**Kick-off: toy quadcopter drone that also drives as a car**

Our customer sells toys online under its own brand. It wants a palm-sized quadcopter with four wheels for older children and first-time pilots. It must fly, flip and drive across a smooth floor. We plan 100,000 a year.

It ships fully assembled in a tray of 185 × 185 × 60 mm. It weighs under 80 g, so that it stays gentle indoors. Most returns of such toys follow crashes. It must survive 1 m falls onto a hard floor and bumps into walls, and the owner must be able to change a broken propeller without tools.

Ratings:
- 3.7 V lithium supply, about 15 W in hover
- 0.08 h of hover on a charge, about 5 minutes
- rotors at 20,000 rpm at full throttle with the cell half charged, when it must still flip
- at least 5 mm clear under everything when it stands on its wheels

It works with the customer's 2.4 GHz transmitter and its USB charging lead, which ends in a polarised two-pin connector of 2.0 mm pitch. Under the toy standards the battery may be reached only with a tool, and the fastener must not get lost.

The toy will sell for about $30 with transmitter. Aim for $9 ex works for the aircraft alone.

The maker is a toy moulder with a hand-assembly line. Its moulds must open straight, without side slides. Soldering is done on a separate bench and never on the line.

**Design reasoning**

**1. What the brief loads onto the toy**

I set a design aim of 63 g. Adding up the pieces gives about 72 g, so I calculate with 72 g, or 0.71 N.

- Hover: 72 / 4 = 18 g of thrust per rotor.
- Fall: 0.71 N × 1 m = 0.71 J. If wheel and arm give 10 mm, the mean force is 71 N, possibly all on one wheel. The 10 mm is an assumption to be tested.
- Rolling: 0.18 N per wheel.

**2. Driving without a drive**

Geared wheel motors would steer better. Two of them with mounts add about 8 g, which takes 72 g to the 80 g limit, and they need gears and two more motor outputs inside a $9 aim.

I let the wheels run free. The rear rotors lift the tail, the tilted thrust pulls the toy forward, and rotor torque turns it. With the mass in the middle, lifting the tail about the front axle takes 72 × 44 / 88 = 36 g, or 18 g per rear rotor. Each gives about 29 g at full throttle. The price is loose steering and rotor current while driving.

**3. Four 60 mm propellers, driven directly**

The rotors sit at x and y ±44 mm. Propellers of 75 mm would also fit the tray. At equal thrust, torque grows with diameter: the estimated 1.2 mN m in hover becomes 1.5, above the motor's lasting 1.4. That would need larger motors or four gear pairs, so 60 mm wins on price.

The bought motor is an 8.5 × 20 mm brushed coreless type with a 1 mm shaft.

- Torque constant: 3.7 V / 5,027 rad/s = 0.736 mN m/A.
- Full throttle: 2.7 A × 0.736 = 2.0 mN m, against a 2.2 peak.
- Voltage at 20,000 rpm: 1.54 V back-EMF + 2.7 A × 0.55 Ω = 3.03 V. This leaves 0.67 V for sag in cell and leads.
- Heat in hover: 1.7² × 0.55 = 1.6 W, to be carried off through notches and a slot in each pod and three outlets below. Whether they are large enough has to be settled by measuring the motor's temperature in its pod.

The front bush lies in the tip of the motor's neck, about 4 mm below the blades' working plane. At 800 MPa the shaft bends under roughly 20 N sideways, so something else must meet walls first.

**4. Motors sunk into the arms**

Motors standing on top of the arms would bring the hubs to about 63 mm, over the 60 mm tray. I sink them until the can's foot is 16.2 mm above the floor, and the hub tops come to 53.3 mm.

The pods are moulded with the upper shell. Three ribs centre each can, and the pod's top centres the neck with 0.16 mm of play. A rubber pad squeezed by 0.6 mm holds the motor up. A blow on the propeller sinks the motor 0.5 mm onto three fins.

**5. One seam at axle height**

A deep tub with a lid would need side slides for its axle holes. I part the body at 17.5 mm, the height of the axles, so half of each bearing lies in each shell and both moulds open straight.

Both shells are polypropylene with 0.75 mm walls. ABS would weigh about 16% more and crack sooner in a crash. Canopy, scoop and door are ABS, for the most part 0.9 mm thick. ABS gives the canopy its gloss and lets the scoop be glued on.

**6. Wheels and their pins**

The wheels are 35 mm across. With 30 mm wheels the door screw would hang 3.2 mm above the floor; now it clears 5.7 mm.

Each wheel is pressed on a 2 mm headed pin, tight by 0.03 to 0.23 mm at the limits of both. The pin turns in two bearings of 2.2 mm. A 71 N landing acts 6 mm outside the arm, so 6.7 mm from the middle of the end bearing: 71 × 6.7 / 0.785 = 610 MPa. That calls for hardened steel.

**7. Guards that take the wall**

One polypropylene guard per side reaches past both propellers. The same moulding, turned round, fits the other side and saves a tool. The gap to the blade tips is about 2.5 mm at the band and 2.2 mm at the ball ends.

The band ends at 46.9 mm and the blades run mostly above that. It meets flat walls; it does not keep fingers out. At 20,000 rpm the blades can hurt a child, so before release the band must rise to the height of the blades, and pack and manual must warn to keep fingers, hair and eyes away from the open top. Whether the toy standards ask for more, and whether a bump presses the raised band into the blades, has to be checked.

**8. Cell, charging and wiring**

A 0.43 Ah cell lies in the belly, with the control board above it. A charging circuit in the toy would cost parts, so the cell is unplugged and charged outside on the customer's lead. The door has two tabs and an M2 screw in a brass insert, since it is opened at every charge. A nylon washer keeps the screw in the door.

Hover draws 4 × 1.7 A × 0.62 duty = 4.2 A. With a fifth of the charge kept back, 0.344 / 4.2 = 0.08 h.

Motor leads run inside the arms. Motors, lamps and switch use seven keyed plugs, so nothing is soldered on the line. The 1.2 mm battery leads are pinched in a 1.0 mm slot, which keeps pulls off their joints.

The slide switch carries only the regulator and lamps. A switch for 12 A would be larger and dearer.

**Making**

- Shells, guards, wheels and both hands of propeller: injection moulded polypropylene. The volume carries the tools.
- Canopy, scoop and door: injection moulded ABS.
- Axle pins: cold headed, knurled, hardened, nickel plated.
- Motor pads and foams: die cut.
- Board: FR4, 32 × 37 × 0.8 mm.
- Bought: motors with necks, cell, plugs and sockets, switch, lamps, sensor, antenna, screws, insert and washer.

**Assembly and service**

1. Press the insert into the lower shell. Push each pin outward through its eye and press on its wheel, with an anvil behind the head.
2. Lay in switch, lamps, pads and motors.
3. Screw down the tested board and push in the seven plugs.
4. Screw the canopy to the upper shell from inside and glue on the scoop.
5. Lower the top over the motors and drive six screws from below.
6. Push on the guards, then the propellers.
7. Fit the cell, lay the mated plug behind it and set the nylon washer in its recess. Close the door, with its foam already on, and drive its screw.

To change a motor, pull the propellers, undo the six screws and lift the top.

**Check against the brief**

- Tray 185 × 185 × 60 mm: met, 166 × 159 × 53.3 mm.
- Under 80 g: not yet shown. The estimate is 72 g, and raising both guard bands by about 4 mm adds some 2 g; a sample with all the changes below must be weighed. My own 63 g aim is missed.
- About 15 W: 4.2 A × 3.6 V under load = 15 W; to be tested.
- 0.08 h of hover: open. 0.344 / 4.2 = 0.082 h is only 2% over, on an estimated current, and the 2 g of the higher guard bands raise that to about 4.4 A, which gives only 0.078 h. The current has to be measured with them fitted; if it exceeds 4.3 A in all, the cell must grow.
- 20,000 rpm, and flips at half charge: about 117 g of thrust, 1.6 times the weight; to be tested.
- Driving on a smooth floor: to be tested.
- 5 mm clearance: met, 5.7 mm under the door screw, and 5.4 mm with the play of the axles taken up.
- 1 m falls and wall bumps: to be tested, but the sum already fails the falls. The bearing in the arm's end wall is the weakest place: 71 × 12.6 / 5.9 = 150 N on 1.4 × 2 mm is 54 MPa, above the yield of polypropylene. The inner bearing, with 71 × 6.7 / 5.9 = 81 N on 1.2 × 2 mm or 34 MPa, is about at yield too. Before release the wheel's rim must move 6 mm inward, round the arm's end, and the end bearing must grow to 2 mm: that leaves 71 × 6.6 / 5.6 = 84 N or 21 MPa there, and 71 × 1 / 5.6 = 13 N on the inner one. The peak of the blow, which exceeds its mean of 71 N, still has to be measured.
- Propeller change without tools: it is only pressed on; pull-off force to be tested.
- Battery behind a tool: met. Fastener kept: the washer grips its thread; to be tested over many openings.
- Charging connector: poles and pitch met; fit and polarity on the customer's lead to be tested. Transmitter link: to be tested.
- No side slides, no soldering on the line: met.
- $9 ex works: not costed; bought parts, mouldings and assembly have to be priced and added up before release. Free wheels, direct drive, outside charging and the shared guard tool serve it.

Of these weak spots I accept only the first; the others stay open:
- Every charge needs a screwdriver.
- If a motor transistor fails closed, only the battery plug stops that motor, and it lies behind the screwed door. Before release the board needs one more transistor, for 12 A and in the feed that only the four motors share, which both slide switch and controller can open. The model doesn't have this transistor yet, and it still has the low guard band, the wheel rims outside the arms and the 1.4 mm end bearings.
- The motor plugs are rated 2.5 A and see up to 3 A in bursts. Plugs and sockets rated for at least 3 A must replace them.
- A wheel at the loose limit is held by only 0.03 mm, and polypropylene creeps. The limits of bore and pin must be narrowed until the loosest pair still grips.

design.py (build123d, millimetres) builds the pieces and their assembly, and ends with product, the parts list, where each made piece names the folder of its shop programs. Its other words: bodies: what moves as one, the first standing still; joins: how the copies of a body hold; joints: a tree, each at 0 in the pose drawn; holds_by: the pair that keeps a setting, or hand, or load; stops: copies that meet at the end of a range; rolls: how it runs on the floor; cables: drawn only; order: each copy with the way it comes from, and how far; show: about six seconds of the product at work; along: threaded on before the wire is fixed; yearly: how many are made in a year; spec: the ratings, loads, sizes and flows of such a product; turn: leaves its place by turning; drives: what moves each axis; balances: it walks, flies, swims or balances; tolerances: datums, sizes and fits that matter, by piece. Part 1 of 2:

FILE: design.py
"""Toy flying car: an H-frame quadcopter on four free wheels. The nose points to -y."""
import functools
import math
from bisect import bisect
from itertools import accumulate

from build123d import *


# ---------------------------------------------------------------- layout
ROTOR = 44  # each rotor axis lies this far from the middle, in x and in y
SEAM = 17.5  # height of the axles and of the joint between the shells
ARM_END = 59
WALL, TRIM_WALL, RIB = 0.75, 0.9, 0.75  # polypropylene shells; ABS canopy, scoop and door; tips of ribs
LEAN = 2.5  # draft of the shells at the seam
CORNERS = {"front left": (-1, -1), "front right": (1, -1), "rear left": (-1, 1), "rear right": (1, 1)}
PODS = [(sx * ROTOR, sy * ROTOR) for sx, sy in CORNERS.values()]
BLADE_ANGLES = (-32, 30, 39, -31)
CLOCKWISE = (True, False, False, True)

# ---------------------------------------------------------------- skin
# Fullness is the length of an arch's tangents as a share of its size: 0.55 is an ellipse, 0.9 nearly square.
# x, outer edge, inner edge, top, bottom; fullness of the crown, the flanks and the underside; sharpness of the chine
FRONT_ARM = [
    (0, 69.5, 27, 30.2, 7.8, 0.4, 0.36, 0.72, 3),
    (1.5, 69.1, 27.1, 30, 7.8, 0.4, 0.36, 0.72, 3),
    (4, 66.8, 28, 29.1, 7.8, 0.4, 0.4, 0.72, 3),
    (8, 62.5, 30.3, 28.4, 7.9, 0.44, 0.46, 0.67, 2.8),
    (12, 59.6, 32.5, 28.2, 8.1, 0.5, 0.5, 0.61, 2),
    (17, 57.8, 33.8, 28, 8.3, 0.55, 0.55, 0.58, 1.2),
    (24, 56.6, 34.4, 27.7, 8.5, 0.55, 0.55, 0.55, 1),
    (34, 55, 34.8, 26.9, 8.9, 0.55, 0.55, 0.55, 1),
    (44, 53.7, 35.1, 26.1, 9.4, 0.55, 0.55, 0.55, 1),
    (70, 50.8, 36.5, 24.1, 10.5, 0.55, 0.55, 0.55, 1),
]
REAR_ARM = [
    (0, 57, 33, 28.5, 7.8, 0.55, 0.55, 0.67, 1),  # blunt tail
    (8, 56.3, 33.3, 28.2, 7.9, 0.55, 0.55, 0.64, 1),
    (17, 55, 34, 27.4, 8.2, 0.55, 0.55, 0.58, 1),
    (24, 54.4, 34.4, 26.6, 8.4, 0.55, 0.55, 0.55, 1),
    (34, 53.8, 34.8, 25.7, 8.8, 0.55, 0.55, 0.55, 1),
    (44, 53.2, 35.1, 25.2, 9.3, 0.55, 0.55, 0.55, 1),
    (70, 51, 36.5, 23.7, 10.4, 0.55, 0.55, 0.55, 1),
]
# y, half width, top, bottom, and fullness as above
HULL = [
    (-53, 6, 25.5, 12.5, 0.48, 0.55, 0.6),
    (-47, 10.5, 29.5, 10.6, 0.48, 0.55, 0.69),
    (-41, 15, 31.2, 8.6, 0.48, 0.55, 0.78),
    (-35, 18.6, 32.7, 6.9, 0.52, 0.58, 0.85),
    (-27, 20.5, 34.7, 6.3, 0.58, 0.64, 0.9),
    (-16, 21.4, 38.2, 6.3, 0.58, 0.67, 0.9),
    (-5, 21.5, 41.2, 6.3, 0.56, 0.64, 0.9),
    (8, 21.2, 43.8, 6.3, 0.52, 0.58, 0.9),
    (19, 20.7, 44.2, 6.3, 0.48, 0.52, 0.9),
    (28, 19.8, 41.4, 6.3, 0.45, 0.52, 0.9),
    (35, 18.2, 36.2, 6.8, 0.45, 0.53, 0.86),
    (41, 14.6, 29.8, 8.6, 0.5, 0.55, 0.78),
    (47, 9, 23.5, 11, 0.55, 0.55, 0.69),
]
HULL_BLEND, END_ROUND = 7, 2.7
BELLY = 7.3  # flat underside
VENT_X, VENT_W = (27.2, 30.4, 33.6), 1.5
UPPER_VENTS = (20.2, 37.6, 50.5)  # height of the floor; y of the ends toward the arm's crown
LOWER_VENTS = (14.1, 39, 49.5)

# ---------------------------------------------------------------- motor pods; angles hold for the rear right pod
POD_R, POD_TOP, POD_DRAFT, POD_BLEND = 6.95, 38, 1, 2
POD_BORE_R, POD_BORE_DRAFT = 5.95, 2.2  # under the top
NOTCH_ANGLES, NOTCH_W, NOTCH_R = (66, 186, 306), 3.5, 4.4
NOTCH_FLOORS = (23.4, 34.6, 34.6)  # the first runs down the pod as a cooling slot
GRIP_ANGLES, GRIP_Z = (6, 126, 246), 27.5  # ribs that centre the motor
BRIDGE_R, BRIDGE_Z = (4.7, 5.6), 32.8  # a bridge across the back of the slot, under which the guard catches
REST_ANGLE, REST_W, REST_OUT = 43, 1.2, 0.8  # a rib that carries the guard under its strut
STAND_ANGLES, STAND_TOP = (30, 150, 270), 23  # fins that carry the motor
OUTLET, OUTLET_R = (3.6, 2.6), 4.2  # the air that cools the motor leaves between the fins
BULGE_R, BULGE_Z, BULGE_EDGE = 7.6, 8.5, 1.4
MOTOR_D, MOTOR_L, MOTOR_TOP = 8.5, 20, 36.2
MOTOR_Z = MOTOR_TOP - MOTOR_L
SPIGOT_D, SPIGOT_H = 4.5, 3  # front boss of the can
LEAD_R, LEAD_GAP = 3.3, 1  # where the leads leave the brush cap
PAD_D, PAD_T, PAD_SQUEEZE = 5, 3, 0.6
MOTOR_STOP = 0.5  # a blow on the propeller sinks the motor this far, onto its stand
PAD_Z = MOTOR_Z - PAD_T + PAD_SQUEEZE
SLEEVE_D, SLEEVE_L, SLEEVE_EDGE = 6.2, 8.8, 0.2  # the motor's aluminium neck
BUSH_L, SLEEVE_PLAY = 2, 0.16  # the front bush lies in the neck's tip, and the pod's top centres the neck
SHAFT_D, SHAFT_L = 1, 5.5  # beyond the neck
SHAFT_TOP = MOTOR_TOP + SLEEVE_L + SHAFT_L

# ---------------------------------------------------------------- propellers, from the hub's underside
PROP_Z, HUB_D, HUB_H = 45.3, 6.5, 8
PROP_BORE, PROP_GRIP = 1.1, 0.92  # three flats in the bore are crushed by the shaft, which bottoms in it
PROP_MOUTH, PROP_BORE_L, PROP_DIMPLE = 0.2, SHAFT_TOP - PROP_Z, 1.2
# share of the chord from the trailing edge, and the aerofoil's thickness there; it keeps this out to the tip
AEROFOIL = [(0, 0.36), (0.12, 0.7), (0.3, 0.9), (0.6, 1), (0.88, 0.8), (1, 0.42)]
# radius, y of the trailing and leading edge, their heights, camber
BLADE = [
    (1.9, -2.2, 2.2, 2, 5.4, 0.1),
    (6, -3.8, 3.7, 1.8, 5.4, 0.3),
    (11, -4.6, 5.2, 1.6, 5.5, 0.4),
    (17, -4.6, 6.6, 1.5, 5.2, 0.45),
    (22, -4.1, 7, 1.6, 4.8, 0.4),
    (26, -3.3, 6.5, 1.7, 4.3, 0.3),
    (28.4, -2.2, 5.3, 1.9, 3.8, 0.2),
    (29.6, -0.8, 3.7, 2.2, 3.3, 0.1),
    (30, 0.6, 2.2, 2.5, 2.9, 0.05),
]

# ---------------------------------------------------------------- guards
GUARD_Z, GUARD_H, GUARD_T = 43, 3.9, 1.2
LOBE, LOBE_R, WAIST_R, GUARD_TIP = (50.3, 45.2), 32, 39, 34.5
BALL_D = 4.4
BALL_CORE = 2  # the ball ends are cored from below
STRUT_ANGLE, STRUT_W, STRUT_SLOT, STRUT_DRAFT = 58, 5, 1, 3
CLIP_Z, CLIP_H, CLIP_T, CLIP_ANGLE, CLIP_REACH, CLIP_PLAY = 31.4, 3.4, 1.6, 64, 122, 0.03
STRUT_KNEE, STRUT_POST = (29, 32.4), (36.4, 38.4)  # radius from the rotor and height of the underside
STRUT_H = 2.4
BEAD_D, BEAD_R = 3.2, 7.9  # the ends of the clip, and the posts that they stand on
DOWEL_HOLE, DOWEL_L, DOWEL_PRESS = 1.6, 4.5, 0.08  # a peg under each end is pressed into its post
BARB_W, BARB_CATCH = 2.6, 0.6  # the middle of the clip hooks under the pod's bridge
BARB_PLAY = 0.25  # between the barb's back and the bridge, once the clip is seated
BARB_Z = BRIDGE_Z - BARB_PLAY

# ---------------------------------------------------------------- wheels, from the face toward the arm
WHEEL_D, RIM_Z, RIM_W, RIM_T = 2 * SEAM, 4.7, 2, 1.3
WHEEL_HUB_D, COLLAR_D, COLLAR_L = 11.6, 7.6, 1
SPOKES, SPOKE_W, SPOKE_H = 10, 1.1, 1.9
SPOKE_ROOT, SPOKE_ROOT_L = 1, 5.5  # each spoke deepens toward the hub
PIN_D, PIN_PLAY, PIN_PRESS, END_FLOAT = 2, 0.2, 0.1, 0.25
PIN_BAND, WHEEL_BORE_BAND = [-0.02, 0.05], [-0.08, 0.05]  # limits of the pin, over its knurl, and of the wheel's bore
PIN_L, PIN_HEAD_D, PIN_HEAD_H, PIN_EDGE = 13.5, 3.4, 0.8, 0.3
BULKHEAD_X, BULKHEAD_T, BULKHEAD_W, END_T = 52.4, 1.2, 8, 1.4  # the pin turns in this rib and in the arm's end, its head behind the rib
EYE_X, EYE_T, EYE_PLAY, EYE_DRAFT = 55.8, 1.3, 0.4, 3  # an eye keeps the pin in the lower shell while the top is off
WHEEL_X = ARM_END + END_FLOAT
PIN_X = BULKHEAD_X - BULKHEAD_T / 2 - END_FLOAT  # underside of the head
WHEEL_BORE_L, WHEEL_SLEEVE_D = PIN_X + PIN_L - WHEEL_X, 4.2  # the pin bottoms in the wheel, which sets the float

# ---------------------------------------------------------------- canopy and scoop
DECK, CANOPY_GAP = 31.5, 0.2
CANOPY = [(0, -28.1), (4, -28.2), (7.6, -27.3), (11.2, -24.1), (14, -18), (15.7, -10), (16, 0), (15.4, 11), (13.8, 21), (10.6, 29.5), (5.6, 35), (0, 36.4)]
CANOPY_SCREWS, CANOPY_GATE = [(0, -13), (0, 30)], (15.8, -2)
SCOOP, SCOOP_NOSE = [(7.2, -2.6), (8.7, 6), (9.9, 16), (8.8, 26), (4, 32)], -5.8
SCOOP_GAP = 0.05
# y, half width, top and fullness of two arches: the scoop's plate, and the hood that rises from it
PLATE_BASE, HOOD_BASE = 35, 40
PLATE = [(-7, 16, 41.7, 0.5), (-2, 16.3, 43.2, 0.5), (6, 14.4, 45.2, 0.6), (12, 13.1, 46.3, 0.72), (19, 12.3, 46.5, 0.76), (26, 11.5, 44.6, 0.68), (30, 10, 42, 0.58), (33, 8.4, 39.4, 0.5)]
HOOD = [(4, 4.6, 43.6, 0.7), (8, 6.6, 46.6, 0.78), (12, 7.5, 48.1, 0.78), (19, 7.5, 49, 0.76), (25, 6.6, 47.6, 0.7), (29.4, 3.6, 41.4, 0.55)]
PLATE_FLANK, HOOD_FLANK, HOOD_BLEND, PLATE_EDGE = 0.25, 0.7, 2.5, 0.7
INTAKE = [(3.7, -3.4), (6.1, 12)]  # half width and y of the ramp's foot and of the lip
INTAKE_Z, MOUTH_DEPTH = (42.1, 42.8), 2.5
SCOOP_PEGS, PEG_D, PEG_Z = [(-7.8, 22), (7.8, 22)], 1.6, 38.4
WINDOW = [(4.7, -4.8), (7.7, 16.6), (5.4, 21), (4, 27)]

# ---------------------------------------------------------------- inside
SCREW_D, SCREW_L, PILOT, CLEAR, BOSS_D = 1.4, 5, 1.1, 1.8, 2.8
TOWER_BORE, TOWER_D, TOWER_FLOOR = 3.1, 4.6, 1
INNER_SCREWS = [(0, -49), (0, 47)]  # their towers have a collar that locates the boss
END_SCREWS = [(sx * 53, sy * ROTOR + 4.2) for sx, sy in CORNERS.values()]
BOARD_W, BOARD_L, BOARD_R, BOARD_T, BOARD_Z = 32, 37, 2, 0.8, 21.4
BOARD_SCREW_X, BOARD_SCREW_Y = 12.2, 15.9
BOARD_SCREWS = [(sx * BOARD_SCREW_X, sy * BOARD_SCREW_Y) for sx, sy in CORNERS.values()]
BOARD_TOP = BOARD_Z + BOARD_T
# Keyed sockets of 1.25 mm pitch (Molex PicoBlade 53047): poles, middle of the row of pins, and turn
HEADER_X, HEADER_Y, HEADER_PITCH = 7.2, 15.6, 1.25
HEADERS = {
    **{f"{name} motor": (2, (sx * HEADER_X, sy * HEADER_Y), 90 - 90 * sy) for name, (sx, sy) in CORNERS.items()},
    "front lamps": (4, (0, -HEADER_Y), 180),
    "rear lamps": (4, (0, HEADER_Y), 0),
    "switch": (3, (-13.5, -4.4), 90),
}
HEADER_END, HEADER_W, HEADER_H, HEADER_OFFSET, HEADER_FLOOR, HEADER_WALL, MATED_H = 1.5, 3.2, 4.2, 0.45, 1, 0.4, 5.2
CELL_PADS, CELL_LEAD_D = [(14.2, 1.6), (14.2, 5)], 1.2
LEAD_GRIP_X, LEAD_GRIP_Z, LEAD_SQUEEZE = 16.6, (14.8, 16.1), 0.2  # a slotted rib pinches the battery lead and takes the pull on it
ANTENNA_AT, ANTENNA_D, ANTENNA_L = (-14.7, 7), 0.8, 31
BARO_AT, BARO, FOAM, FOAM_R = (11.2, -5.2), (2, 2.5, 0.95), (5, 5, 3), 1
DOOR_W, DOOR_T, DOOR_GAP, DOOR_Y = 25.6, TRIM_WALL, 0.2, (-21.4, 29.2)
DOOR_TOP = BELLY + DOOR_T
EAR_W, EAR_END, DOOR_SCREW_Y = 10, 35.2, 32.2
DOOR_SCREW_D, DOOR_SCREW_L, INSERT_D, INSERT_L, RETAINER_D, RETAINER_T = 2, 4, 3, 3, 4, 0.5
STIFFENER_X, STIFFENER_H = 10.7, (3.2, 2.2)  # ribs along the door: beside the cell, and behind it
TAB_X, TAB_W, TAB_L = 8, 3.5, 1.8
CUSHION, CUSHION_Y, CUSHION_SQUEEZE = (12, 42, 2), 6, 0.6  # foam on the door presses cell and plug into their seats
CELL, CELL_PLAY, CELL_Z = (20, 38, 8.5), 0.5, DOOR_TOP + CUSHION[2] - CUSHION_SQUEEZE
BAY_TOP, BAY_DRAFT, STOP_T = CELL_Z + CELL[2], 9.5, 0.9  # the cell lies under two hoops, each closed by an end wall
STOP_Z = (CELL_Z, DOOR_TOP + STIFFENER_H[0] + 0.4)  # lower edges of the front and the rear end wall
CELL_LEAD_X, CELL_LEAD_Z = -8.4, (14.6, 15.9)
SOCKET, PLUG, PLUG_DEPTH, PLUG_PITCH = (6.2, 3.8, 6), (4.8, 2.6, 8.5), 4, 2
PAIR_L = SOCKET[2] + PLUG[2] - PLUG_DEPTH
PAIR_Y, PAIR_Z = 24, CELL_Z + SOCKET[1] / 2  # plug and socket are mated outside, and laid across the bay in a tray
SWITCH_AT, SWITCH, SWITCH_PITCH, SWITCH_TRAVEL, KNOB = (0, -26), (8.6, 3.8, 3.6), 2.5, 2, 1.5
POCKET_PLAY, KEEPER_GAP = 0.2, 0.15  # the switch lies in a pocket, under two legs that hang from the deck
SWITCH_KEEPER = (3.7, -26.2, 2.4)  # x, y and width of a leg
LAMP_X, LAMP_Y, LAMP_D, LAMP_LEGS, LAMP_LEG_T = 22.5, 45, 3, 4, 0.5
CHANNEL_Y, CHANNEL_W, CHANNEL_Z = 40.5, 1.8, 14.6  # a slotted rib beside each lamp keeps the motor's leads off the seam
GUIDE_X, GUIDE_Y = (19.2, 20.35), (-14, 4)  # tongues that line up the sides of the hull
FLOOR = BELLY + WALL

UP = (Align.CENTER, Align.CENTER, Align.MIN)
DOWN = (Align.CENTER, Align.CENTER, Align.MAX)


def tan(degrees):
    return math.tan(math.radians(degrees))


def level(z):
    return Plane.XY.offset(z)


def pod_radius(z):
    return POD_R + (POD_TOP - z) * tan(POD_DRAFT)


def round_pods(angle):
    """One frame on each pod's axis, its x along that angle, mirrored from the rear right pod."""
    c, s = math.cos(math.radians(angle)), math.sin(math.radians(angle))
    return [Location(Plane((sx * ROTOR, sy * ROTOR, 0), x_dir=(sx * c, sy * s, 0), z_dir=(0, 0, 1))) for sx, sy in CORNERS.values()]


def along_arms(y, z=0):
    """One frame for each arm, on the middle line, its x pointing outward."""
    return [Location((0, sy * y, z), (0, 0, 90 - 90 * sx)) for sx, sy in CORNERS.values()]


def taper(w, l, z0, z1, draft, at=(0, 0), corner=0.0):
    """A drafted block of w x l at z0; with a positive draft it narrows toward z1."""
    less = abs(z1 - z0) * tan(draft)
    with BuildPart() as block:
        for z, d in ((z0, 0), (z1, less)):
            with BuildSketch(level(z)), Locations(at):
                RectangleRounded(w - 2 * d, l - 2 * d, corner - d) if corner else Rectangle(w - 2 * d, l - 2 * d)
        loft()
    return block.part


def frustum(low, high, z0, z1, at=(0, 0)):
    """A block between two rectangles, each given by its width and length."""
    with BuildPart() as block:
        for z, size in ((z0, low), (z1, high)):
            with BuildSketch(level(z)), Locations(at):
                Rectangle(*size)
        loft()
    return block.part


def post(d, z0, z1, draft):
    """A round post of diameter d at z0; with a positive draft it narrows toward z1."""
    return Solid.make_cone(d / 2, d / 2 - abs(z1 - z0) * tan(draft), abs(z1 - z0), Plane((0, 0, z0), z_dir=(0, 0, z1 - z0)))


# ================================================================ lofted bodies
def even(rows, count):
    """Rows at even steps, on curves that pass through the given ones and never overshoot them."""
    steps = [math.hypot(b[0] - a[0], max(abs(v - u) for u, v in zip(a[1:4], b[1:4]))) for a, b in zip(rows, rows[1:])]
    rates = [[(v - u) / h for u, v in zip(a, b)] for a, b, h in zip(rows, rows[1:], steps)]
    slopes = [rates[0], *([2 * p * q / (p + q) if p * q > 0 else 0 for p, q in zip(a, b)] for a, b in zip(rates, rates[1:])), rates[-1]]
    run, out = [0, *accumulate(steps)], []
    for i in range(count):
        s = run[-1] * i / (count - 1)
        k = min(bisect(run, s), len(steps)) - 1
        t, h = (s - run[k]) / steps[k], steps[k]
        out.append([(1 + 2 * t) * (1 - t) ** 2 * a + t * (1 - t) ** 2 * h * p + t * t * (3 - 2 * t) * b + t * t * (t - 1) * h * q
                    for a, b, p, q in zip(rows[k], rows[k + 1], slopes[k], slopes[k + 1])])
    return [out[0], *([(a + 6 * b + c) / 8 for a, b, c in zip(*three)] for three in zip(out, out[1:], out[2:])), out[-1]]


def arch(x, y0, y1, high, crown, flank, chine=1, past=2, steps=8):
    """Points along an arch from y1 over to y0, whose drafted legs run on past z = 0."""
    y, half, lean = (y0 + y1) / 2, (y1 - y0) / 2, tan(LEAN)
    corners = (half, 0), (half - lean * flank * high, flank * high), (crown * half, high), (0, high)
    quarter = Edge.make_bezier(*[Vector(0, *c) for c in corners], weights=[1, chine, 1, 1])
    side = [Vector(0, half + lean * past, -past)] + [quarter.position_at(k / steps * (0.6 + 0.4 * k / steps)) for k in range(steps + 1)]
    return [Vector(x, y + p.Y, p.Z) for p in side] + [Vector(x, y - p.Y, p.Z) for p in side[-2::-1]]


def vault(rows, count, wall, plane, side=1):
    """A solid lofted along the plane's x through arches, above (side 1) or below it, and set in by wall."""
    net, wires = [arch(*row) for row in even(rows, count)], []
    for i, row in enumerate(net):
        points, last = [], len(row) - 1
        for j, p in enumerate(row):
            along = net[i + 1][j] - net[i - 1][j] if 0 < i < count - 1 else Vector(1, 0, 0)
            q = p + along.cross(row[min(j + 1, last)] - row[max(j - 1, 0)]).normalized() * wall
            points.append(plane.from_local_coords((q.X, q.Y, side * (q.Z if 0 < j < last else p.Z))))
        wires.append(Wire([Edge.make_spline(points, parameters=list(range(last + 1))), Edge.make_line(points[-1], points[0])]))
    return Solid.make_loft(wires)


def half_of(side, top, bottom, crown, flank, below, chine=1):
    return (top - SEAM, crown, flank, chine) if side > 0 else (SEAM - bottom, below, below)


def arm(rows, way, count, side, wall):
    right = [(x, *sorted((way * outer, way * inner)), *half_of(side, *rest)) for x, outer, inner, *rest in rows]
    return vault([(-r[0], *r[1:]) for r in right[:0:-1]] + right, count, wall, level(SEAM), side)


@functools.cache
def hull(side, wall):
    rows = [(y, -w, w, *half_of(side, *rest)) for y, w, *rest in HULL]
    return vault(rows, 22, wall, Plane((0, 0, SEAM), x_dir=(0, 1, 0), z_dir=(0, 0, 1)), side)


@functools.cache
def airframe(side, wall):
    """Hull and both arms blended into one H, on one side of the seam. With a wall it is the room inside, which runs 1 past the seam."""
    base = SEAM - side * bool(wall)
    with BuildPart() as frame:
        add([hull(side, wall), arm(FRONT_ARM, -1, 61, side, wall), arm(REAR_ARM, 1, 17, side, wall)])
        add(taper(2 * (ARM_END - wall), 200, base, base + side * 40, LEAN), mode=Mode.INTERSECT)
        fillet([e for e in frame.edges() if abs(e.center().X) < ROTOR and e.bounding_box().size.Z > 2], HULL_BLEND + wall)
        fillet([e for e in frame.edges() if abs(e.center().X) > ROTOR and e.bounding_box().size.Z > 2], END_ROUND - wall)
        if side < 0:
            split(bisect_by=level(BELLY + wall))
    return frame.part


def vents(side):
    """The cutters of three slots on each flank of each arm."""
    floor, inner, outer = UPPER_VENTS if side > 0 else LOWER_VENTS
    with BuildPart() as slot:
        add(taper(VENT_W - 0.1, 10, floor, floor + side * 9, -2, corner=0.55))
        fillet(slot.faces().sort_by(Axis.Z)[0 if side > 0 else -1].edges(), 0.5)
    return [slot.part.moved(Pos(sx * x, sy * y)) for sx, sy in CORNERS.values() for x in VENT_X for y in (inner - 5.15, outer + 5.15)]


def axle_seats():
    """The bearings of the axle pins, half in each shell."""
    seat = Solid.make_cylinder((PIN_D + PIN_PLAY) / 2, ARM_END - BULKHEAD_X + 2, Plane.YZ.offset(BULKHEAD_X - 1))
    return [seat.moved(place) for place in along_arms(ROTOR, SEAM)]


def canopy_outline(z, grow):
    with BuildSketch(level(z)) as outline:
        with BuildLine():
            Spline([(x, y) for x, y in CANOPY + [(-x, y) for x, y in CANOPY[-2:0:-1]]], periodic=True)
        make_face()
    edge = outline.edges()[0]
    points = [edge.position_at(k / 36) + edge.tangent_at(k / 36).cross(Vector(0, 0, 1)) * grow for k in range(36)]
    return Face(Wire(Edge.make_spline([(p.X, p.Y, z) for p in points], periodic=True)))


def canopy_prism(z0, z1, grow, draft):
    """The canopy's plan, grown at z0 and drafted toward z1."""
    return Solid.make_loft([canopy_outline(z, g).outer_wire() for z, g in ((z0, grow), (z1, grow - abs(z1 - z0) * tan(draft)))])


# ================================================================ upper shell
@functools.cache
def upper_outside():
    """All that the upper shell encloses, less its slots, holes and the canopy's recess."""
    with BuildPart() as body:
        add(airframe(1, 0))
        with Locations(*PODS):
            add(post(2 * pod_radius(SEAM + 1), SEAM + 1, POD_TOP, POD_DRAFT))
        at_pod = lambda e: any(abs(math.dist((e.center().X, e.center().Y), p) - POD_R) < 0.4 for p in PODS)
        fillet([e for e in body.edges() if at_pod(e) and SEAM + 2 < e.bounding_box().min.Z and e.bounding_box().max.Z < CLIP_Z], POD_BLEND)
        fillet([e for e in body.edges() if at_pod(e) and abs(e.bounding_box().min.Z - POD_TOP) < 0.01], 0.8)
        for way in (1, -1):  # the posts that take the guard's pegs
            with Locations(*round_pods(CLIP_ANGLE + way * CLIP_REACH)), Locations((BEAD_R, 0)):
                add(post(BEAD_D, CLIP_Z, SEAM + 1.5, -POD_DRAFT / 2))
                add(post(DOWEL_HOLE, CLIP_Z, CLIP_Z - DOWEL_L - 0.5, 0.5), mode=Mode.SUBTRACT)
        with Locations(*round_pods(REST_ANGLE)):
            add(taper(2 * REST_OUT, REST_W, CLIP_Z, SEAM + 2, -POD_DRAFT, (pod_radius(CLIP_Z), 0)))
        for angle, floor in zip(NOTCH_ANGLES, NOTCH_FLOORS):
            with Locations(*round_pods(angle)):
                add(notch(floor), mode=Mode.SUBTRACT)
        with Locations(*PODS):
            add(post(SLEEVE_D + SLEEVE_PLAY, MOTOR_TOP - 0.5, POD_TOP + 1, -POD_DRAFT / 2), mode=Mode.SUBTRACT)
        add(canopy_prism(DECK, DECK + 16, 0, -1), mode=Mode.SUBTRACT)
        add([taper(26, 37, DECK - 2, DECK + 1, -3, (0, 8), 10), taper(17, 7.5, DECK - 2, DECK + 1, -3, (0, -19.5), 3.5)], mode=Mode.SUBTRACT)  # deck openings
        with Locations(*[(x, y, DECK) for x, y in CANOPY_SCREWS]):
            Cylinder(CLEAR / 2, 4, mode=Mode.SUBTRACT)
        add(vents(1) + axle_seats(), mode=Mode.SUBTRACT)
    return body.part


def notch(floor):
    with BuildPart() as cutter:
        add(taper(7, NOTCH_W - 0.2, floor, POD_TOP + 1, -1, (NOTCH_R + 3.5, 0), 1.3))
        fillet(cutter.faces().sort_by(Axis.Z)[0].edges(), 1.1)
        if floor < BRIDGE_Z:  # the slot passes outside the bridge, so that it needs no slide
            add(taper(2 * BRIDGE_R[1], 10, NOTCH_FLOORS[1], floor - 1, -0.5), mode=Mode.SUBTRACT)
    return cutter.part


def bulkheads(side):
    """The two bearings of each axle pin: a rib in the arm, which also stops the head, and a pad on the end wall."""
    rib = taper(BULKHEAD_T, BULKHEAD_W, SEAM, SEAM + side * 9, -0.5, (BULKHEAD_X, 0))
    pad = taper(2 * END_T, 5, SEAM, SEAM + side * 9, -0.5, (ARM_END, 0))
    return [block.moved(place) for place in along_arms(ROTOR) for block in (rib, pad)]


def saddles(side):
    """Half a collar for each lamp, in front of its flange."""
    with BuildPart() as saddle:
        add(taper(RIB, LAMP_D + 1.8, SEAM, SEAM + side * 11, -0.5))
        with Locations((0, 0, SEAM)):
            Cylinder(LAMP_D / 2 + 0.03, 3, rotation=(0, 90, 0), mode=Mode.SUBTRACT)
    return [saddle.part.moved(place * Pos(LAMP_X + 1.5, 0)) for place in along_arms(LAMP_Y)]


@functools.cache
def upper_room():
    """The room under the upper shell, less its deck, bosses and ribs."""
    with BuildPart() as grip:
        for z, inner, t in ((GRIP_Z, MOTOR_D / 2 + 0.6, RIB - 0.03), (GRIP_Z + 1.2, MOTOR_D / 2 - 0.04, RIB), (POD_TOP, MOTOR_D / 2 - 0.04, RIB + 0.2)):
            with BuildSketch(level(z)), Locations((inner, 0)):
                Rectangle(POD_R - inner, t, align=(Align.MIN, Align.CENTER))
        loft(ruled=True)
    with BuildPart() as room:
        add(airframe(1, WALL))
        with Locations(*PODS):
            add(post(2 * POD_BORE_R, MOTOR_TOP, SEAM, -POD_BORE_DRAFT))
            add(post(SLEEVE_D + SLEEVE_PLAY + 0.6, MOTOR_TOP, MOTOR_TOP + 0.5, 40))  # lead-in for the motor's neck
        with Locations(*round_pods(NOTCH_ANGLES[0])):
            add(taper(2, 9.4, BRIDGE_Z, MOTOR_TOP + 0.5, -2.5, (BRIDGE_R[0] + 1, 0)), mode=Mode.SUBTRACT)
        for angle in GRIP_ANGLES:
            with Locations(*round_pods(angle)):
                add(grip.part, mode=Mode.SUBTRACT)
        add([canopy_prism(DECK - WALL, DECK + 16, WALL, -1), taper(4, 6.5, DECK - WALL, DECK + 4, -1, CANOPY_GATE)], mode=Mode.SUBTRACT)
        add(taper(1.5, 4.4, DECK + 1.3, DECK - 2, -3, CANOPY_GATE))  # room for the scar of the canopy's gate
        add(bulkheads(1) + saddles(1), mode=Mode.SUBTRACT)
        for places, depth in ((INNER_SCREWS, 7.5), (END_SCREWS, SCREW_L - TOWER_FLOOR + 0.7)):
            with Locations(*places):
                add(post(BOSS_D, SEAM, DECK, -0.5), mode=Mode.SUBTRACT)
                add(post(PILOT, SEAM - 0.5, SEAM + depth, 0.1))
    return room.part


def keepers():
    """Two legs over the switch, beside its pins."""
    x, y, width = SWITCH_KEEPER
    return [taper(1, width, FLOOR + SWITCH[2] + KEEPER_GAP, DECK - WALL / 2, -0.5, (way * x, y)) for way in (1, -1)]


def make_upper_shell():
    with BuildPart() as shell:
        add(upper_outside())
        add(upper_room(), mode=Mode.SUBTRACT)
        add(keepers())
    return shell.part


# ================================================================ lower shell
def bay_width(z):
    return CELL[0] + CELL_PLAY + 2 * (BAY_TOP - z) * tan(BAY_DRAFT)


def bay_block(y0, y1, top, grow=0.0, draft=3):
    """A length of the bay's section, from under the belly up to top."""
    foot = BELLY - 1
    low, high = (bay_width(foot) + 2 * grow, y1 - y0 + 2 * (top - foot) * tan(draft)), (bay_width(top) + 2 * grow, y1 - y0)
    return frustum(low, high, foot, top, (0, (y0 + y1) / 2))


def door_plan(z, grow):
    """The door's outline, with the ear for its screw."""
    front, rear = DOOR_Y
    with BuildSketch(level(z)) as plan:
        right = [(DOOR_W / 2 + grow, front - grow), (DOOR_W / 2 + grow, rear + grow), (EAR_W / 2 + grow, rear + grow), (EAR_W / 2 + grow, EAR_END + grow)]
        Polygon(*right, *[(-x, y) for x, y in right[::-1]], align=None)
        fillet(plan.vertices().group_by(Axis.Y)[-1], 3 + grow)
        fillet([v for v in plan.vertices() if abs(v.X) > EAR_W], 1.2 + grow)
        fillet([v for v in plan.vertices() if abs(v.X) < EAR_W and abs(v.Y - rear - grow) < 0.01], 1.2 - grow)
    return plan.sketch


@functools.cache
def bay():
    """The opening in the belly, and above it the room for the cell, the tray for its plug and the hole for the door's insert."""
    (front, rear), end = DOOR_Y, (CELL[1] + CELL_PLAY) / 2
    with BuildPart() as room:
        loft([door_plan(BELLY - 1, DOOR_GAP + 0.07), door_plan(DOOR_TOP + 0.05, DOOR_GAP)])
        add([bay_block(front + 0.1, 0, STOP_Z[0]), bay_block(-1, rear - 0.2, STOP_Z[1]), bay_block(-end, end, BAY_TOP, draft=1.5)])
        add(taper(CELL_LEAD_D + 0.6, 3, CELL_LEAD_Z[1] + CELL_LEAD_D, STOP_Z[1] - 1, -3, (CELL_LEAD_X, end)))
        add(taper(PAIR_L + 0.6, SOCKET[0] + 0.4, CELL_Z + SOCKET[1], STOP_Z[1] - 1, -5, (0, PAIR_Y)))
        add(taper(PAIR_L + 4, PLUG_PITCH + CELL_LEAD_D + 0.4, PAIR_Z + CELL_LEAD_D / 2 + 0.2, STOP_Z[1] - 1, -5, (0, PAIR_Y)))  # the leads leave at both ends of the tray
        with Locations((0, DOOR_SCREW_Y)):
            add(post(RETAINER_D + 0.3, DOOR_TOP + RETAINER_T, BELLY, -2))
            add(post(INSERT_D - 0.06, BELLY, DOOR_TOP + RETAINER_T + INSERT_L + 1, 0.05))
    return room.part


def eye_windows():
    """The opening of each axle's eye, which runs down through the arm so that it needs no slide."""
    r = (PIN_D + EYE_PLAY) / 2
    foot = r + (SEAM - BELLY) * tan(EYE_DRAFT)
    with BuildPart() as window:
        with BuildSketch(Plane.YZ):
            with BuildLine():
                Polyline((r, SEAM), (foot, BELLY), (-foot, BELLY), (-r, SEAM))
                ThreePointArc((-r, SEAM), (0, SEAM + r), (r, SEAM))
            make_face()
        extrude(amount=2, both=True)
        add(taper(EYE_T + 0.1, 6, SEAM + r + 0.1, BELLY, -EYE_DRAFT), mode=Mode.INTERSECT)
    return [window.part.moved(place * Pos(EYE_X, 0)) for place in along_arms(ROTOR)]


@functools.cache
def lower_outside():
    """All that the lower shell encloses, less its slots and screw wells."""
    with BuildPart() as bulge:
        add(post(2 * BULGE_R, BULGE_Z, SEAM - 1, -3))
        fillet(bulge.edges().sort_by(Axis.Z)[0], BULGE_EDGE)
    with BuildPart() as body:
        add(airframe(-1, 0))
        with Locations(*PODS):
            add(bulge.part)
        with Locations(*INNER_SCREWS, *END_SCREWS):
            add(post(TOWER_BORE, SEAM - TOWER_FLOOR, BELLY - 1, -0.7), mode=Mode.SUBTRACT)
            add(post(CLEAR, SEAM, SEAM - 2, -0.5), mode=Mode.SUBTRACT)
        add(taper(KNOB + SWITCH_TRAVEL + 0.6, KNOB + 0.5, FLOOR + 0.5, BELLY - 1, -3, SWITCH_AT, 0.4), mode=Mode.SUBTRACT)
        for angle in STAND_ANGLES:
            with Locations(*round_pods(angle + 60)):
                add(taper(*OUTLET, BULGE_Z + WALL + 0.5, BELLY, -3, (OUTLET_R, 0), 1), mode=Mode.SUBTRACT)
        add(vents(-1) + axle_seats(), mode=Mode.SUBTRACT)
    return body.part


@functools.cache
def lower_fittings():
    """Screw towers, motor stands, axle eyes, lamp saddles, the cell's hoops with the board's bosses, the plug's tray and the switch's holder."""
    with BuildPart() as stand:  # three fins carry the pad, guide the foot of the can and stop it
        foot, top, stop = BULGE_Z, STAND_TOP, MOTOR_Z - MOTOR_STOP
        with BuildSketch(Plane.XZ):
            Polygon((0, foot), (5.75, foot), (5.5, top), (MOTOR_D / 2 + 0.45, top), (MOTOR_D / 2 + 0.15, top - 0.8), (MOTOR_D / 2 + 0.08, stop),
                    (PAD_D / 2 + 0.3, stop), (PAD_D / 2 + 0.2, PAD_Z), (0, PAD_Z), align=None)
        extrude(amount=1, both=True)
        add(taper(20, RIB - 0.05, top + 0.1, foot - 1, -0.5), mode=Mode.INTERSECT)
    with BuildPart() as channel:
        add(taper(RIB, CHANNEL_W + 2.8, SEAM, BELLY, -0.5, (0, 0.3)))
        add(taper(3, CHANNEL_W, CHANNEL_Z, SEAM + 1, -2), mode=Mode.SUBTRACT)
    (front, rear), hoop_top, hoop_end = DOOR_Y, BAY_TOP + RIB, (CELL[1] + CELL_PLAY) / 2 + STOP_T
    eye_w, eye_top = PIN_D + EYE_PLAY + 2 * RIB - 0.1, SEAM + (PIN_D + EYE_PLAY) / 2 + 0.8
    with BuildPart() as inside:
        with Locations(*INNER_SCREWS, *END_SCREWS):
            add(post(TOWER_D, SEAM, BELLY, -0.7))
        with Locations(*INNER_SCREWS):
            add(post(TOWER_D, SEAM, SEAM + 1.2, 0.7))
            add(post(BOSS_D + 0.2, SEAM, SEAM + 1.2, -2), mode=Mode.SUBTRACT)
        add(bulkheads(-1))
        with Locations(*along_arms(ROTOR)):
            add(frustum((EYE_T + 0.25, eye_w + 2 * (eye_top - BELLY) * tan(EYE_DRAFT)), (EYE_T, eye_w), BELLY, eye_top, (EYE_X, 0)))
        for angle in STAND_ANGLES:
            with Locations(*round_pods(angle)):
                add(stand.part)
        add(saddles(-1))
        with Locations(*[Location((sx * (LAMP_X + 1.5), sy * CHANNEL_Y), (0, 0, 90 - 90 * sy)) for sx, sy in CORNERS.values()]):
            add(channel.part)
        with Locations(*along_arms(LAMP_Y)):  # this rib backs the lamp's flange, and both its legs lie on it
            add(taper(RIB, LAMP_D + 1, SEAM - LAMP_LEG_T / 2, BELLY, -0.5, (LAMP_X - 0.45, 0)))
        with Locations(*[Location((0, y, 0), (0, 0, turn)) for y in GUIDE_Y for turn in (0, 180)]):
            add(taper(4, RIB + 0.05, SEAM, BELLY, -0.5, (GUIDE_X[0] + 2, 0)))
            add(taper(GUIDE_X[1] - GUIDE_X[0], RIB + 0.05, SEAM, SEAM + 1.4, 2, (sum(GUIDE_X) / 2, 0)))
        add(taper(DOOR_W + 2, rear - front - 4.5, DOOR_TOP + 0.85, BELLY, -1, (0, (front + rear) / 2 + 1.25)))  # the door's seat
        add(taper(EAR_W + 2, EAR_END + 1 - rear, DOOR_TOP + 0.85, BELLY, -1, (0, (EAR_END + rear) / 2 + 0.1)))
        with Locations((0, DOOR_SCREW_Y)):
            add(post(INSERT_D + 2.4, DOOR_TOP + RETAINER_T + INSERT_L + 0.3, BELLY, -1))
        for way in (1, -1):
            add(bay_block(*sorted((way * (BOARD_SCREW_Y - 0.2), way * hoop_end)), hoop_top, WALL, 1.5))
        add(taper(PAIR_L + 0.7 + 2 * RIB, SOCKET[0] + 0.6 + 2 * RIB, CELL_Z + SOCKET[1] + RIB, STOP_Z[1] - 0.5, -2, (0, PAIR_Y)))
        with Locations(*along_arms(BOARD_SCREW_Y)), Locations((BOARD_SCREW_X, 0)):
            add(post(BOSS_D, BOARD_Z, BELLY, -0.5))
            add(post(PILOT, BOARD_Z, BOARD_TOP - SCREW_L - 0.7, 0.1), mode=Mode.SUBTRACT)
        add(taper(7.2, RIB + 0.05, SEAM, BELLY, -0.5, (LEAD_GRIP_X, BOARD_SCREW_Y)))
        add(taper(CELL_LEAD_D - LEAD_SQUEEZE, 3, LEAD_GRIP_Z[0] - CELL_LEAD_D / 2 - 0.1, hoop_top + 1, -0.5, (LEAD_GRIP_X, BOARD_SCREW_Y)), mode=Mode.SUBTRACT)
        (w, l, _), top = SWITCH, FLOOR + 3.4
        add(taper(w + POCKET_PLAY + 2 * WALL, l + POCKET_PLAY + 2 * WALL, top, BELLY - 0.5, -1, SWITCH_AT))
        add(taper(w + POCKET_PLAY, l + POCKET_PLAY, BELLY, top + 1, -0.5, SWITCH_AT), mode=Mode.SUBTRACT)
    return inside.part


@functools.cache
def lower_hollow():
    with BuildPart() as bulge:
        add(post(2 * (BULGE_R - WALL) + 0.1, BULGE_Z + WALL, SEAM - 1, -3))
        fillet(bulge.edges().sort_by(Axis.Z)[0], BULGE_EDGE - WALL)
    with BuildPart() as room:
        add(airframe(-1, WALL))
        with Locations(*PODS):
            add(bulge.part)
    return room.part


@functools.cache
def lower_room():
    return lower_hollow() - lower_fittings()


def make_lower_shell():
    with BuildPart() as shell:
        add(lower_outside())
        add(lower_room(), mode=Mode.SUBTRACT)
        add(lower_fittings() & Solid.make_box(200, 200, 20, Plane((-100, -100, SEAM))))  # what stands above the seam
        add([bay(), *eye_windows()], mode=Mode.SUBTRACT)
    return shell.part


# ================================================================ canopy and scoop
def bell(rows, base, flank, wall):
    return vault([(y, -w, w, top - base, crown, flank) for y, w, top, crown in rows], 14, wall, Plane((0, 0, base), x_dir=(0, 1, 0), z_dir=(0, 0, 1)))


def intake(grow, reach):
    """The ramp in front of the hood, grown all round and running reach past the lip."""
    (w0, y0), (w1, y1) = INTAKE
    z0, z1 = INTAKE_Z
    with BuildPart() as ramp:
        for y, w, z in ((y0 - grow, w0, z0), (y1 + reach, w1 + reach * (w1 - w0) / (y1 - y0), z1)):
            with BuildSketch(Plane.XZ.offset(-y)) as section:
                Polygon((-w + 0.9 - grow, z - grow), (w - 0.9 + grow, z - grow), (w + 0.9 + grow, z + 9), (-w - 0.9 - grow, z + 9), align=None)
                fillet(section.vertices().group_by(Axis.Y)[0], 0.6 + grow)
        loft()
    return ramp.part


def canopy_window():
    """The opening under the scoop, which clears its ramp"""
    with BuildPart() as window:
        with BuildSketch(level(PLATE_BASE + 10)) as plan:
            Polygon(*WINDOW, *[(-x, y) for x, y in WINDOW[::-1]], align=None)
            fillet(plan.vertices(), 1)
        extrude(amount=-8, taper=3)
    return window.part


@functools.cache
def canopy_outside():
    with BuildPart() as body:
        add(hull(1, 0))
        add(canopy_prism(DECK, DECK + 16, -CANOPY_GAP, 1), mode=Mode.INTERSECT)
        add(canopy_window(), mode=Mode.SUBTRACT)
        with Locations(*[(x, y, PLATE_BASE) for x, y in SCOOP_PEGS]):
            Cylinder(PEG_D / 2 + 0.04, 10, align=UP, mode=Mode.SUBTRACT)
    return body.part


@functools.cache
def canopy_room():
    with BuildPart() as room:
        add(hull(1, TRIM_WALL))
        add(canopy_prism(DECK - 1, DECK + 16, -CANOPY_GAP - TRIM_WALL, 1), mode=Mode.INTERSECT)
        with Locations(*CANOPY_SCREWS):
            add(post(BOSS_D, DECK, DECK + 12, -0.5), mode=Mode.SUBTRACT)
            add(post(PILOT, DECK - 0.5, DECK + 6.3, 0.1))
    return room.part


def make_canopy():
    with BuildPart() as canopy:
        add(canopy_outside())
        add(canopy_room(), mode=Mode.SUBTRACT)
    return canopy.part


def scoop_prism(z0, z1, draft):
    """The scoop's plan at z0, drafted toward z1."""
    with BuildPart() as prism:
        for z, less in ((z0, 0), (z1, (z1 - z0) * tan(draft))):
            with BuildSketch(level(z)) as plan:
                left = [(-x, y) for x, y in SCOOP[::-1]]
                with BuildLine():
                    FilletPolyline(*SCOOP, *left, radius=7)
                    ThreePointArc(left[-1], (0, SCOOP_NOSE), SCOOP[0])
                make_face()
                fillet(plan.vertices().group_by(Axis.Y)[0], 1.2)
                if less:
                    offset(amount=-less)
        loft()
    return prism.part


@functools.cache
def scoop_outside():
    with BuildPart() as body:
        add([bell(PLATE, PLATE_BASE, PLATE_FLANK, 0), bell(HOOD, HOOD_BASE, HOOD_FLANK, 0)])
        fillet([e for e in body.edges() if e.bounding_box().min.Z > HOOD_BASE], HOOD_BLEND)
        add(scoop_prism(DECK + 2, DECK + 20, 1), mode=Mode.INTERSECT)
        fillet([e for e in body.edges() if e.bounding_box().min.Z > PLATE_BASE + 1], PLATE_EDGE)
        add(intake(0, 0), mode=Mode.SUBTRACT)
    return body.part


def mouth():
    """The pocket under the hood's lip; it has no floor, and lets the air down to the board."""
    (_, _), (w, y) = INTAKE
    foot, shoulder, crown = PLATE_BASE + 3, INTAKE_Z[1] + 2.8, INTAKE_Z[1] + 3.9
    with BuildPart() as pocket:
        with BuildSketch(Plane.XZ.offset(2 - y)):
            with BuildLine():
                Polyline((1.15 - w, shoulder), (1 - w, foot), (w - 1, foot), (w - 1.15, shoulder))
                ThreePointArc((w - 1.15, shoulder), (0, crown), (1.15 - w, shoulder))
            make_face()
        extrude(amount=MOUTH_DEPTH + 4, dir=(0, 1, 0))
        add(taper(2 * w, MOUTH_DEPTH + 0.3, crown + 0.1, foot - 1, -3, (0, y - 0.15 + MOUTH_DEPTH / 2)), mode=Mode.INTERSECT)
    return pocket.part


@functools.cache
def scoop_room():
    w, back = INTAKE[1][0], INTAKE[1][1] + MOUTH_DEPTH
    with BuildPart() as crown:
        add(bell(HOOD, HOOD_BASE, HOOD_FLANK, TRIM_WALL))
        add(taper(20, 11, HOOD_BASE - 1, HOOD_BASE + 12, 2, (0, back + TRIM_WALL + 5.5)), mode=Mode.INTERSECT)
    with BuildPart() as room:
        add([hull(1, -SCOOP_GAP), crown.part])
        add(intake(TRIM_WALL + 0.05, MOUTH_DEPTH + 1.2), mode=Mode.SUBTRACT)
        add(taper(2 * w - 2.8, 1.4, INTAKE_Z[1] - 1.8, INTAKE_Z[1], -1, (0, back + 0.6)), mode=Mode.SUBTRACT)  # the mouth's back wall
        add(mouth())
        with Locations(*SCOOP_PEGS):
            add(post(PEG_D - 0.05, PEG_Z, PEG_Z + 8, -0.5), mode=Mode.SUBTRACT)
    return room.part


def make_scoop():
    with BuildPart() as scoop:
        add(scoop_outside())
        add(scoop_room(), mode=Mode.SUBTRACT)
    return scoop.part


# ================================================================ battery door
def make_door():
    """Two tabs hook over the belly, and a captive screw holds the ear. Its ribs lie beside the cell."""
    (front, rear), (high, low), end = DOOR_Y, STIFFENER_H, CELL[1] / 2
    with BuildPart() as stiffener:
        with BuildSketch(Plane.YZ):
            Polygon(*[(y, DOOR_TOP + h) for y, h in ((-end, 0), (rear - 0.4, 0), (rear - 0.5, low), (end + 2, low), (end - 4, high), (5 - end, high), (0.2 - end, 1.5))], align=None)
        extrude(amount=1, both=True)
        add(taper(DOOR_T + 0.1, 80, DOOR_TOP, DOOR_TOP + high, 0.6), mode=Mode.INTERSECT)
    with BuildPart() as door:
        loft([door_plan(BELLY, -0.03), door_plan(DOOR_TOP, 0)])
        with GridLocations(2 * STIFFENER_X, 0, 2, 1):
            add(stiffener.part)
        add(taper(2 * STIFFENER_X, DOOR_T + 0.1, DOOR_TOP, DOOR_TOP + low - 0.1, 0.6, (0, rear - 1.1)))
        with Locations((0, front + 0.8 - TAB_L / 2)), GridLocations(2 * TAB_X, 0, 2, 1):
            add(taper(TAB_W, TAB_L + 1.6, DOOR_TOP, DOOR_TOP + DOOR_T + 0.05, 5))
        with Locations((0, DOOR_SCREW_Y)):
            add(post(DOOR_SCREW_D + 0.4, DOOR_TOP, BELLY, -1), mode=Mode.SUBTRACT)
    return door.part


def make_cushion():
    with BuildPart() as cushion:
        with BuildSketch():
            RectangleRounded(*CUSHION[:2], FOAM_R)
        extrude(amount=CUSHION[2])
    return cushion.part


def make_door_screw():
    with BuildPart() as screw:
        Cylinder(DOOR_SCREW_D, 1.6, align=UP)
        fillet(screw.edges().sort_by(Axis.Z)[-1], 0.85)
        Cylinder(DOOR_SCREW_D / 2, DOOR_SCREW_L, align=DOWN)
        chamfer(screw.edges().sort_by(Axis.Z)[0], 0.24)
        with Locations((0, 0, 0.6)), PolarLocations(0, 2, 0, 180):
            Box(2, 0.45, 1, align=UP, mode=Mode.SUBTRACT)
    return screw.part


def make_insert():
    with BuildPart() as insert:
        Cylinder(INSERT_D / 2, INSERT_L, align=DOWN)
        Cylinder(DOOR_SCREW_D / 2, INSERT_L, align=DOWN, mode=Mode.SUBTRACT)
    return insert.part


def make_retainer():
    """It grips the screw's thread, so the screw stays in the door and lifts it as it is undone."""
    with BuildPart() as washer:
        Cylinder(RETAINER_D / 2, RETAINER_T, align=UP)
        Cylinder(DOOR_SCREW_D / 2, RETAINER_T, align=UP, mode=Mode.SUBTRACT)
    return washer.part

# ================================================================ guard
def guard_path():
    """The middle line of the band: two lobes and a waist, with straight ends."""
    (cx, cy), both = LOBE, LOBE_R + WAIST_R
    waist = cx + math.sqrt(both ** 2 - cy ** 2)
    meet = (cx + (waist - cx) * LOBE_R / both, cy - cy * LOBE_R / both)
    with BuildLine(level(GUARD_Z)) as path:
        for way in (1, -1):
            Line((GUARD_TIP, way * (cy + LOBE_R)), (cx, way * (cy + LOBE_R)))
            ThreePointArc((cx, way * (cy + LOBE_R)), (cx + LOBE_R, way * cy), (meet[0], way * meet[1]))
        ThreePointArc(meet, (waist - WAIST_R, 0), (meet[0], -meet[1]))
    return path.wire()


def strut_frame(way, angle=STRUT_ANGLE):
    return Location((ROTOR, way * ROTOR, 0), (0, 0, way * angle))


def strut_room():
    """A strut's plan, widening upward, along x from the rotor's axis."""
    return taper(40, STRUT_W, CLIP_Z, GUARD_Z, -STRUT_DRAFT, (POD_R + 20.3, 0))


def strut_lines():
    """The underside and the top of a strut, as radius and height from the clip to the band."""
    (rk, zk), (rp, zp) = STRUT_KNEE, STRUT_POST
    under = [(POD_R, CLIP_Z), (rk, zk), (rp, zp), (rp + 0.3, GUARD_Z)]
    over = [(POD_R, CLIP_Z + CLIP_H), (rk - 0.9, zk + STRUT_H), (rp - 2, zp + 1.6), (rp - 1.4, GUARD_Z)]
    return under, over


def barb_room():
    """The barb's plan, widening upward, along x from the rotor's axis."""
    return taper(3.4, BARB_W, CLIP_Z, CLIP_Z + CLIP_H, -3, (BRIDGE_R[0] + 1.6, 0))


def make_guard():
    under, over = strut_lines()
    with BuildPart() as strut:
        with BuildSketch(Plane.XZ):
            Polygon(*under, *over[::-1], align=None)
        extrude(amount=STRUT_W, both=True)
        add(strut_room(), mode=Mode.INTERSECT)
        with BuildSketch(level(CLIP_Z)), Locations(*[((POD_R + 3 + STRUT_KNEE[0]) / 2, way * STRUT_SLOT) for way in (-1, 1)]):
            SlotOverall(STRUT_KNEE[0] - POD_R - 4, STRUT_SLOT)
        extrude(amount=GUARD_Z - CLIP_Z, mode=Mode.SUBTRACT)
    with BuildPart() as clip:
        r0, r1 = pod_radius(CLIP_Z) + CLIP_PLAY, pod_radius(CLIP_Z + CLIP_H) + CLIP_PLAY
        with BuildSketch(Plane.XZ.rotated((0, 0, -CLIP_REACH))):
            Polygon((r0, CLIP_Z), (r0 + CLIP_T - 0.1, CLIP_Z), (r0 + CLIP_T, CLIP_Z + CLIP_H), (r1, CLIP_Z + CLIP_H), align=None)
        revolve(axis=Axis.Z, revolution_arc=2 * CLIP_REACH)
        with PolarLocations(BEAD_R, 2, -CLIP_REACH, 4 * CLIP_REACH):
            add(post(BEAD_D, CLIP_Z + CLIP_H, CLIP_Z, 1))
        add(post(2 * r0, CLIP_Z, CLIP_Z + CLIP_H, POD_DRAFT), mode=Mode.SUBTRACT)
        with PolarLocations(BEAD_R, 2, -CLIP_REACH, 4 * CLIP_REACH):
            add(post(DOWEL_HOLE + DOWEL_PRESS, CLIP_Z, CLIP_Z - DOWEL_L, 0.5))
        chamfer(clip.edges().group_by(Axis.Z)[0], 0.35)
    with BuildPart() as barb:
        back, tip, hook = BRIDGE_R[1] + 0.15, BRIDGE_R[1] - BARB_CATCH, BARB_Z
        with BuildSketch(Plane.XZ):
            Polygon((r0 + 0.4, CLIP_Z), (back, CLIP_Z), (tip, hook - 0.3), (tip + 0.02, hook), (back, hook), (r1, CLIP_Z + CLIP_H - 0.3), (r0 + 0.4, CLIP_Z + CLIP_H - 0.3), align=None)
        extrude(amount=BARB_W, both=True)
        add(barb_room(), mode=Mode.INTERSECT)
    with BuildPart() as gusset:  # rounds the post into the band
        with BuildSketch(Plane.XZ.offset(-LOBE_R - 2)):
            with Locations((0, GUARD_Z)):
                Rectangle(STRUT_W + 4.4, 1.9, align=(Align.CENTER, Align.MAX))
            with Locations(*[(way * (STRUT_W / 2 + 2.2), GUARD_Z - 2) for way in (-1, 1)]):
                Circle(2, mode=Mode.SUBTRACT)
        extrude(amount=4)
        add(post(2 * LOBE_R + GUARD_T, GUARD_Z, GUARD_Z - 2, 2), mode=Mode.INTERSECT)
        add(post(2 * LOBE_R - GUARD_T, GUARD_Z, GUARD_Z - 2, -2), mode=Mode.SUBTRACT)
    path = guard_path()
    top = strut_frame(1) * Pos(STRUT_POST[0] - 0.5, 0)
    bearing = math.degrees(math.atan2(top.position.Y - LOBE[1], top.position.X - LOBE[0]))
    with BuildPart() as guard:
        with BuildSketch(Plane((GUARD_TIP, LOBE[1] + LOBE_R, GUARD_Z), x_dir=(0, 1, 0), z_dir=(1, 0, 0))) as band:
            Trapezoid(GUARD_T, GUARD_H, 88.5, align=(Align.CENTER, Align.MIN))
            fillet(band.vertices().group_by(Axis.Y)[-1], 0.4)
        sweep(path=path)
        for way in (1, -1):
            with Locations((GUARD_TIP, way * (LOBE[1] + LOBE_R), GUARD_Z + GUARD_H / 2)):
                Sphere(BALL_D / 2, rotation=(0, 90, 0))
                add(post(BALL_CORE, BALL_D / 2 - 1.2, -BALL_D, -1), mode=Mode.SUBTRACT)
            with Locations(strut_frame(way)):
                add(strut.part)
            with Locations(strut_frame(way, CLIP_ANGLE)):
                add(clip.part)
            with Locations(strut_frame(way, NOTCH_ANGLES[0])):
                add(barb.part)
            with Locations(Location((LOBE[0], way * LOBE[1], 0), (0, 0, way * bearing - 90))):
                add(gusset.part)
    return guard.part


# ================================================================ propellers
def blade_rows():
    return even(BLADE, 32)


def make_propeller():
    """It turns anticlockwise, seen from above."""
    with BuildPart() as blade:
        for r, y0, y1, z0, z1, camber in blade_rows():
            with BuildSketch(Plane.YZ.offset(r)):
                with BuildLine():
                    middle = [(y0 + f * (y1 - y0), z0 + f * (z1 - z0) + 4 * f * (1 - f) * camber, t) for f, t in AEROFOIL]
                    skins = [Edge.make_spline([(y, z + way * t / 2) for y, z, t in middle], parameters=[f for f, _ in AEROFOIL]) for way in (1, -1)]
                    add(skins)
                    Line(skins[0] @ 0, skins[1] @ 0)
                    Line(skins[0] @ 1, skins[1] @ 1)
                make_face()
        loft()
    with BuildPart() as propeller:
        add(post(HUB_D, 0, HUB_H, 0.7))
        fillet(propeller.edges().sort_by(Axis.Z)[-1], 2)
        with PolarLocations(0, 2):
            add(blade.part)
        with BuildSketch(Plane.XZ):  # the hub is cored out round its sleeve
            Polygon((0, 0), (2.45, 0), (2.35, HUB_H - 1.9), (1.45, HUB_H - 1.9), (1.35, PROP_MOUTH), (0, PROP_MOUTH), align=None)
            Polygon((0, HUB_H - PROP_DIMPLE), (0.45, HUB_H - PROP_DIMPLE), (0.75, HUB_H), (0, HUB_H), align=None)
        revolve(axis=Axis.Z, mode=Mode.SUBTRACT)
        with BuildSketch(level(PROP_MOUTH)):
            Circle(PROP_BORE / 2)
            RegularPolygon(PROP_GRIP / 2, 3, major_radius=False, mode=Mode.INTERSECT)
        extrude(amount=PROP_BORE_L - PROP_MOUTH, mode=Mode.SUBTRACT)
        with Locations((0, 0, PROP_MOUTH)):
            Cone(0.62, 0.4, 0.4, align=UP, mode=Mode.SUBTRACT)
    return propeller.part


def make_propeller_cw():
    with BuildPart() as propeller:
        add(make_propeller())
        mirror(about=Plane.XZ, mode=Mode.REPLACE)
    return propeller.part


# ================================================================ wheel and axle pin
def wheel_hollows():
    """The cup in the outer face of the hub, and the blind bore from the inner face."""
    r, top, floor = WHEEL_HUB_D / 2 - 0.95, RIM_Z + RIM_W, COLLAR_L + 0.9
    bore, sleeve = (PIN_D - PIN_PRESS) / 2, WHEEL_SLEEVE_D / 2
    with BuildPart() as hollows:
        with BuildSketch(Plane.XZ):
            Polygon((0, 0), (bore + 0.3, 0), (bore, 0.4), (bore, WHEEL_BORE_L), (0, WHEEL_BORE_L), align=None)
            Polygon((sleeve + 0.1, floor), (r - 0.1, floor), (r + 0.05, top + 0.1), (sleeve, top + 0.1), align=None)
        revolve(axis=Axis.Z)
    return hollows.part


def make_wheel():
    r, hub = WHEEL_D / 2, WHEEL_HUB_D / 2
    with BuildPart() as root:
        with BuildSketch(Plane.XZ):
            Polygon((hub - 0.4, RIM_Z), (hub - 0.4, RIM_Z - SPOKE_ROOT), (hub, RIM_Z - SPOKE_ROOT), (hub + SPOKE_ROOT_L, RIM_Z), align=None)
        extrude(amount=SPOKE_W, both=True)
        add(taper(WHEEL_D, SPOKE_W + 0.05, RIM_Z, RIM_Z - SPOKE_ROOT, 2), mode=Mode.INTERSECT)
    with BuildPart() as wheel:
        with BuildSketch(Plane.XZ) as section:
            Polygon((0, 0), (COLLAR_D / 2 - 0.05, 0), (COLLAR_D / 2, COLLAR_L), (hub - 0.1, COLLAR_L), (hub, RIM_Z), (hub - 0.05, RIM_Z + RIM_W), (0, RIM_Z + RIM_W), align=None)
            Polygon((r - RIM_T, RIM_Z), (r, RIM_Z), (r - 0.04, RIM_Z + RIM_W), (r - RIM_T + 0.05, RIM_Z + RIM_W), align=None)
            fillet(section.vertices().group_by(Axis.Y)[-1].sort_by(Axis.X)[-2:], 0.4)
        revolve(axis=Axis.Z)
        with PolarLocations((r + hub - 1.2) / 2, SPOKES):
            add(taper(r - hub - 0.4, SPOKE_W + 0.05, RIM_Z, RIM_Z + SPOKE_H, 2))
        with PolarLocations(0, SPOKES):
            add(root.part)
        add(wheel_hollows(), mode=Mode.SUBTRACT)
    return wheel.part


def make_axle_pin():
    """Its tip is knurled, and pressed into the wheel."""
    with BuildPart() as pin:
        Cylinder(PIN_HEAD_D / 2, PIN_HEAD_H, align=UP)
        fillet(pin.edges().sort_by(Axis.Z)[-1], PIN_EDGE)
        Cylinder(PIN_D / 2, PIN_L, align=DOWN)
        chamfer(pin.edges().sort_by(Axis.Z)[0], PIN_EDGE)
    return pin.part
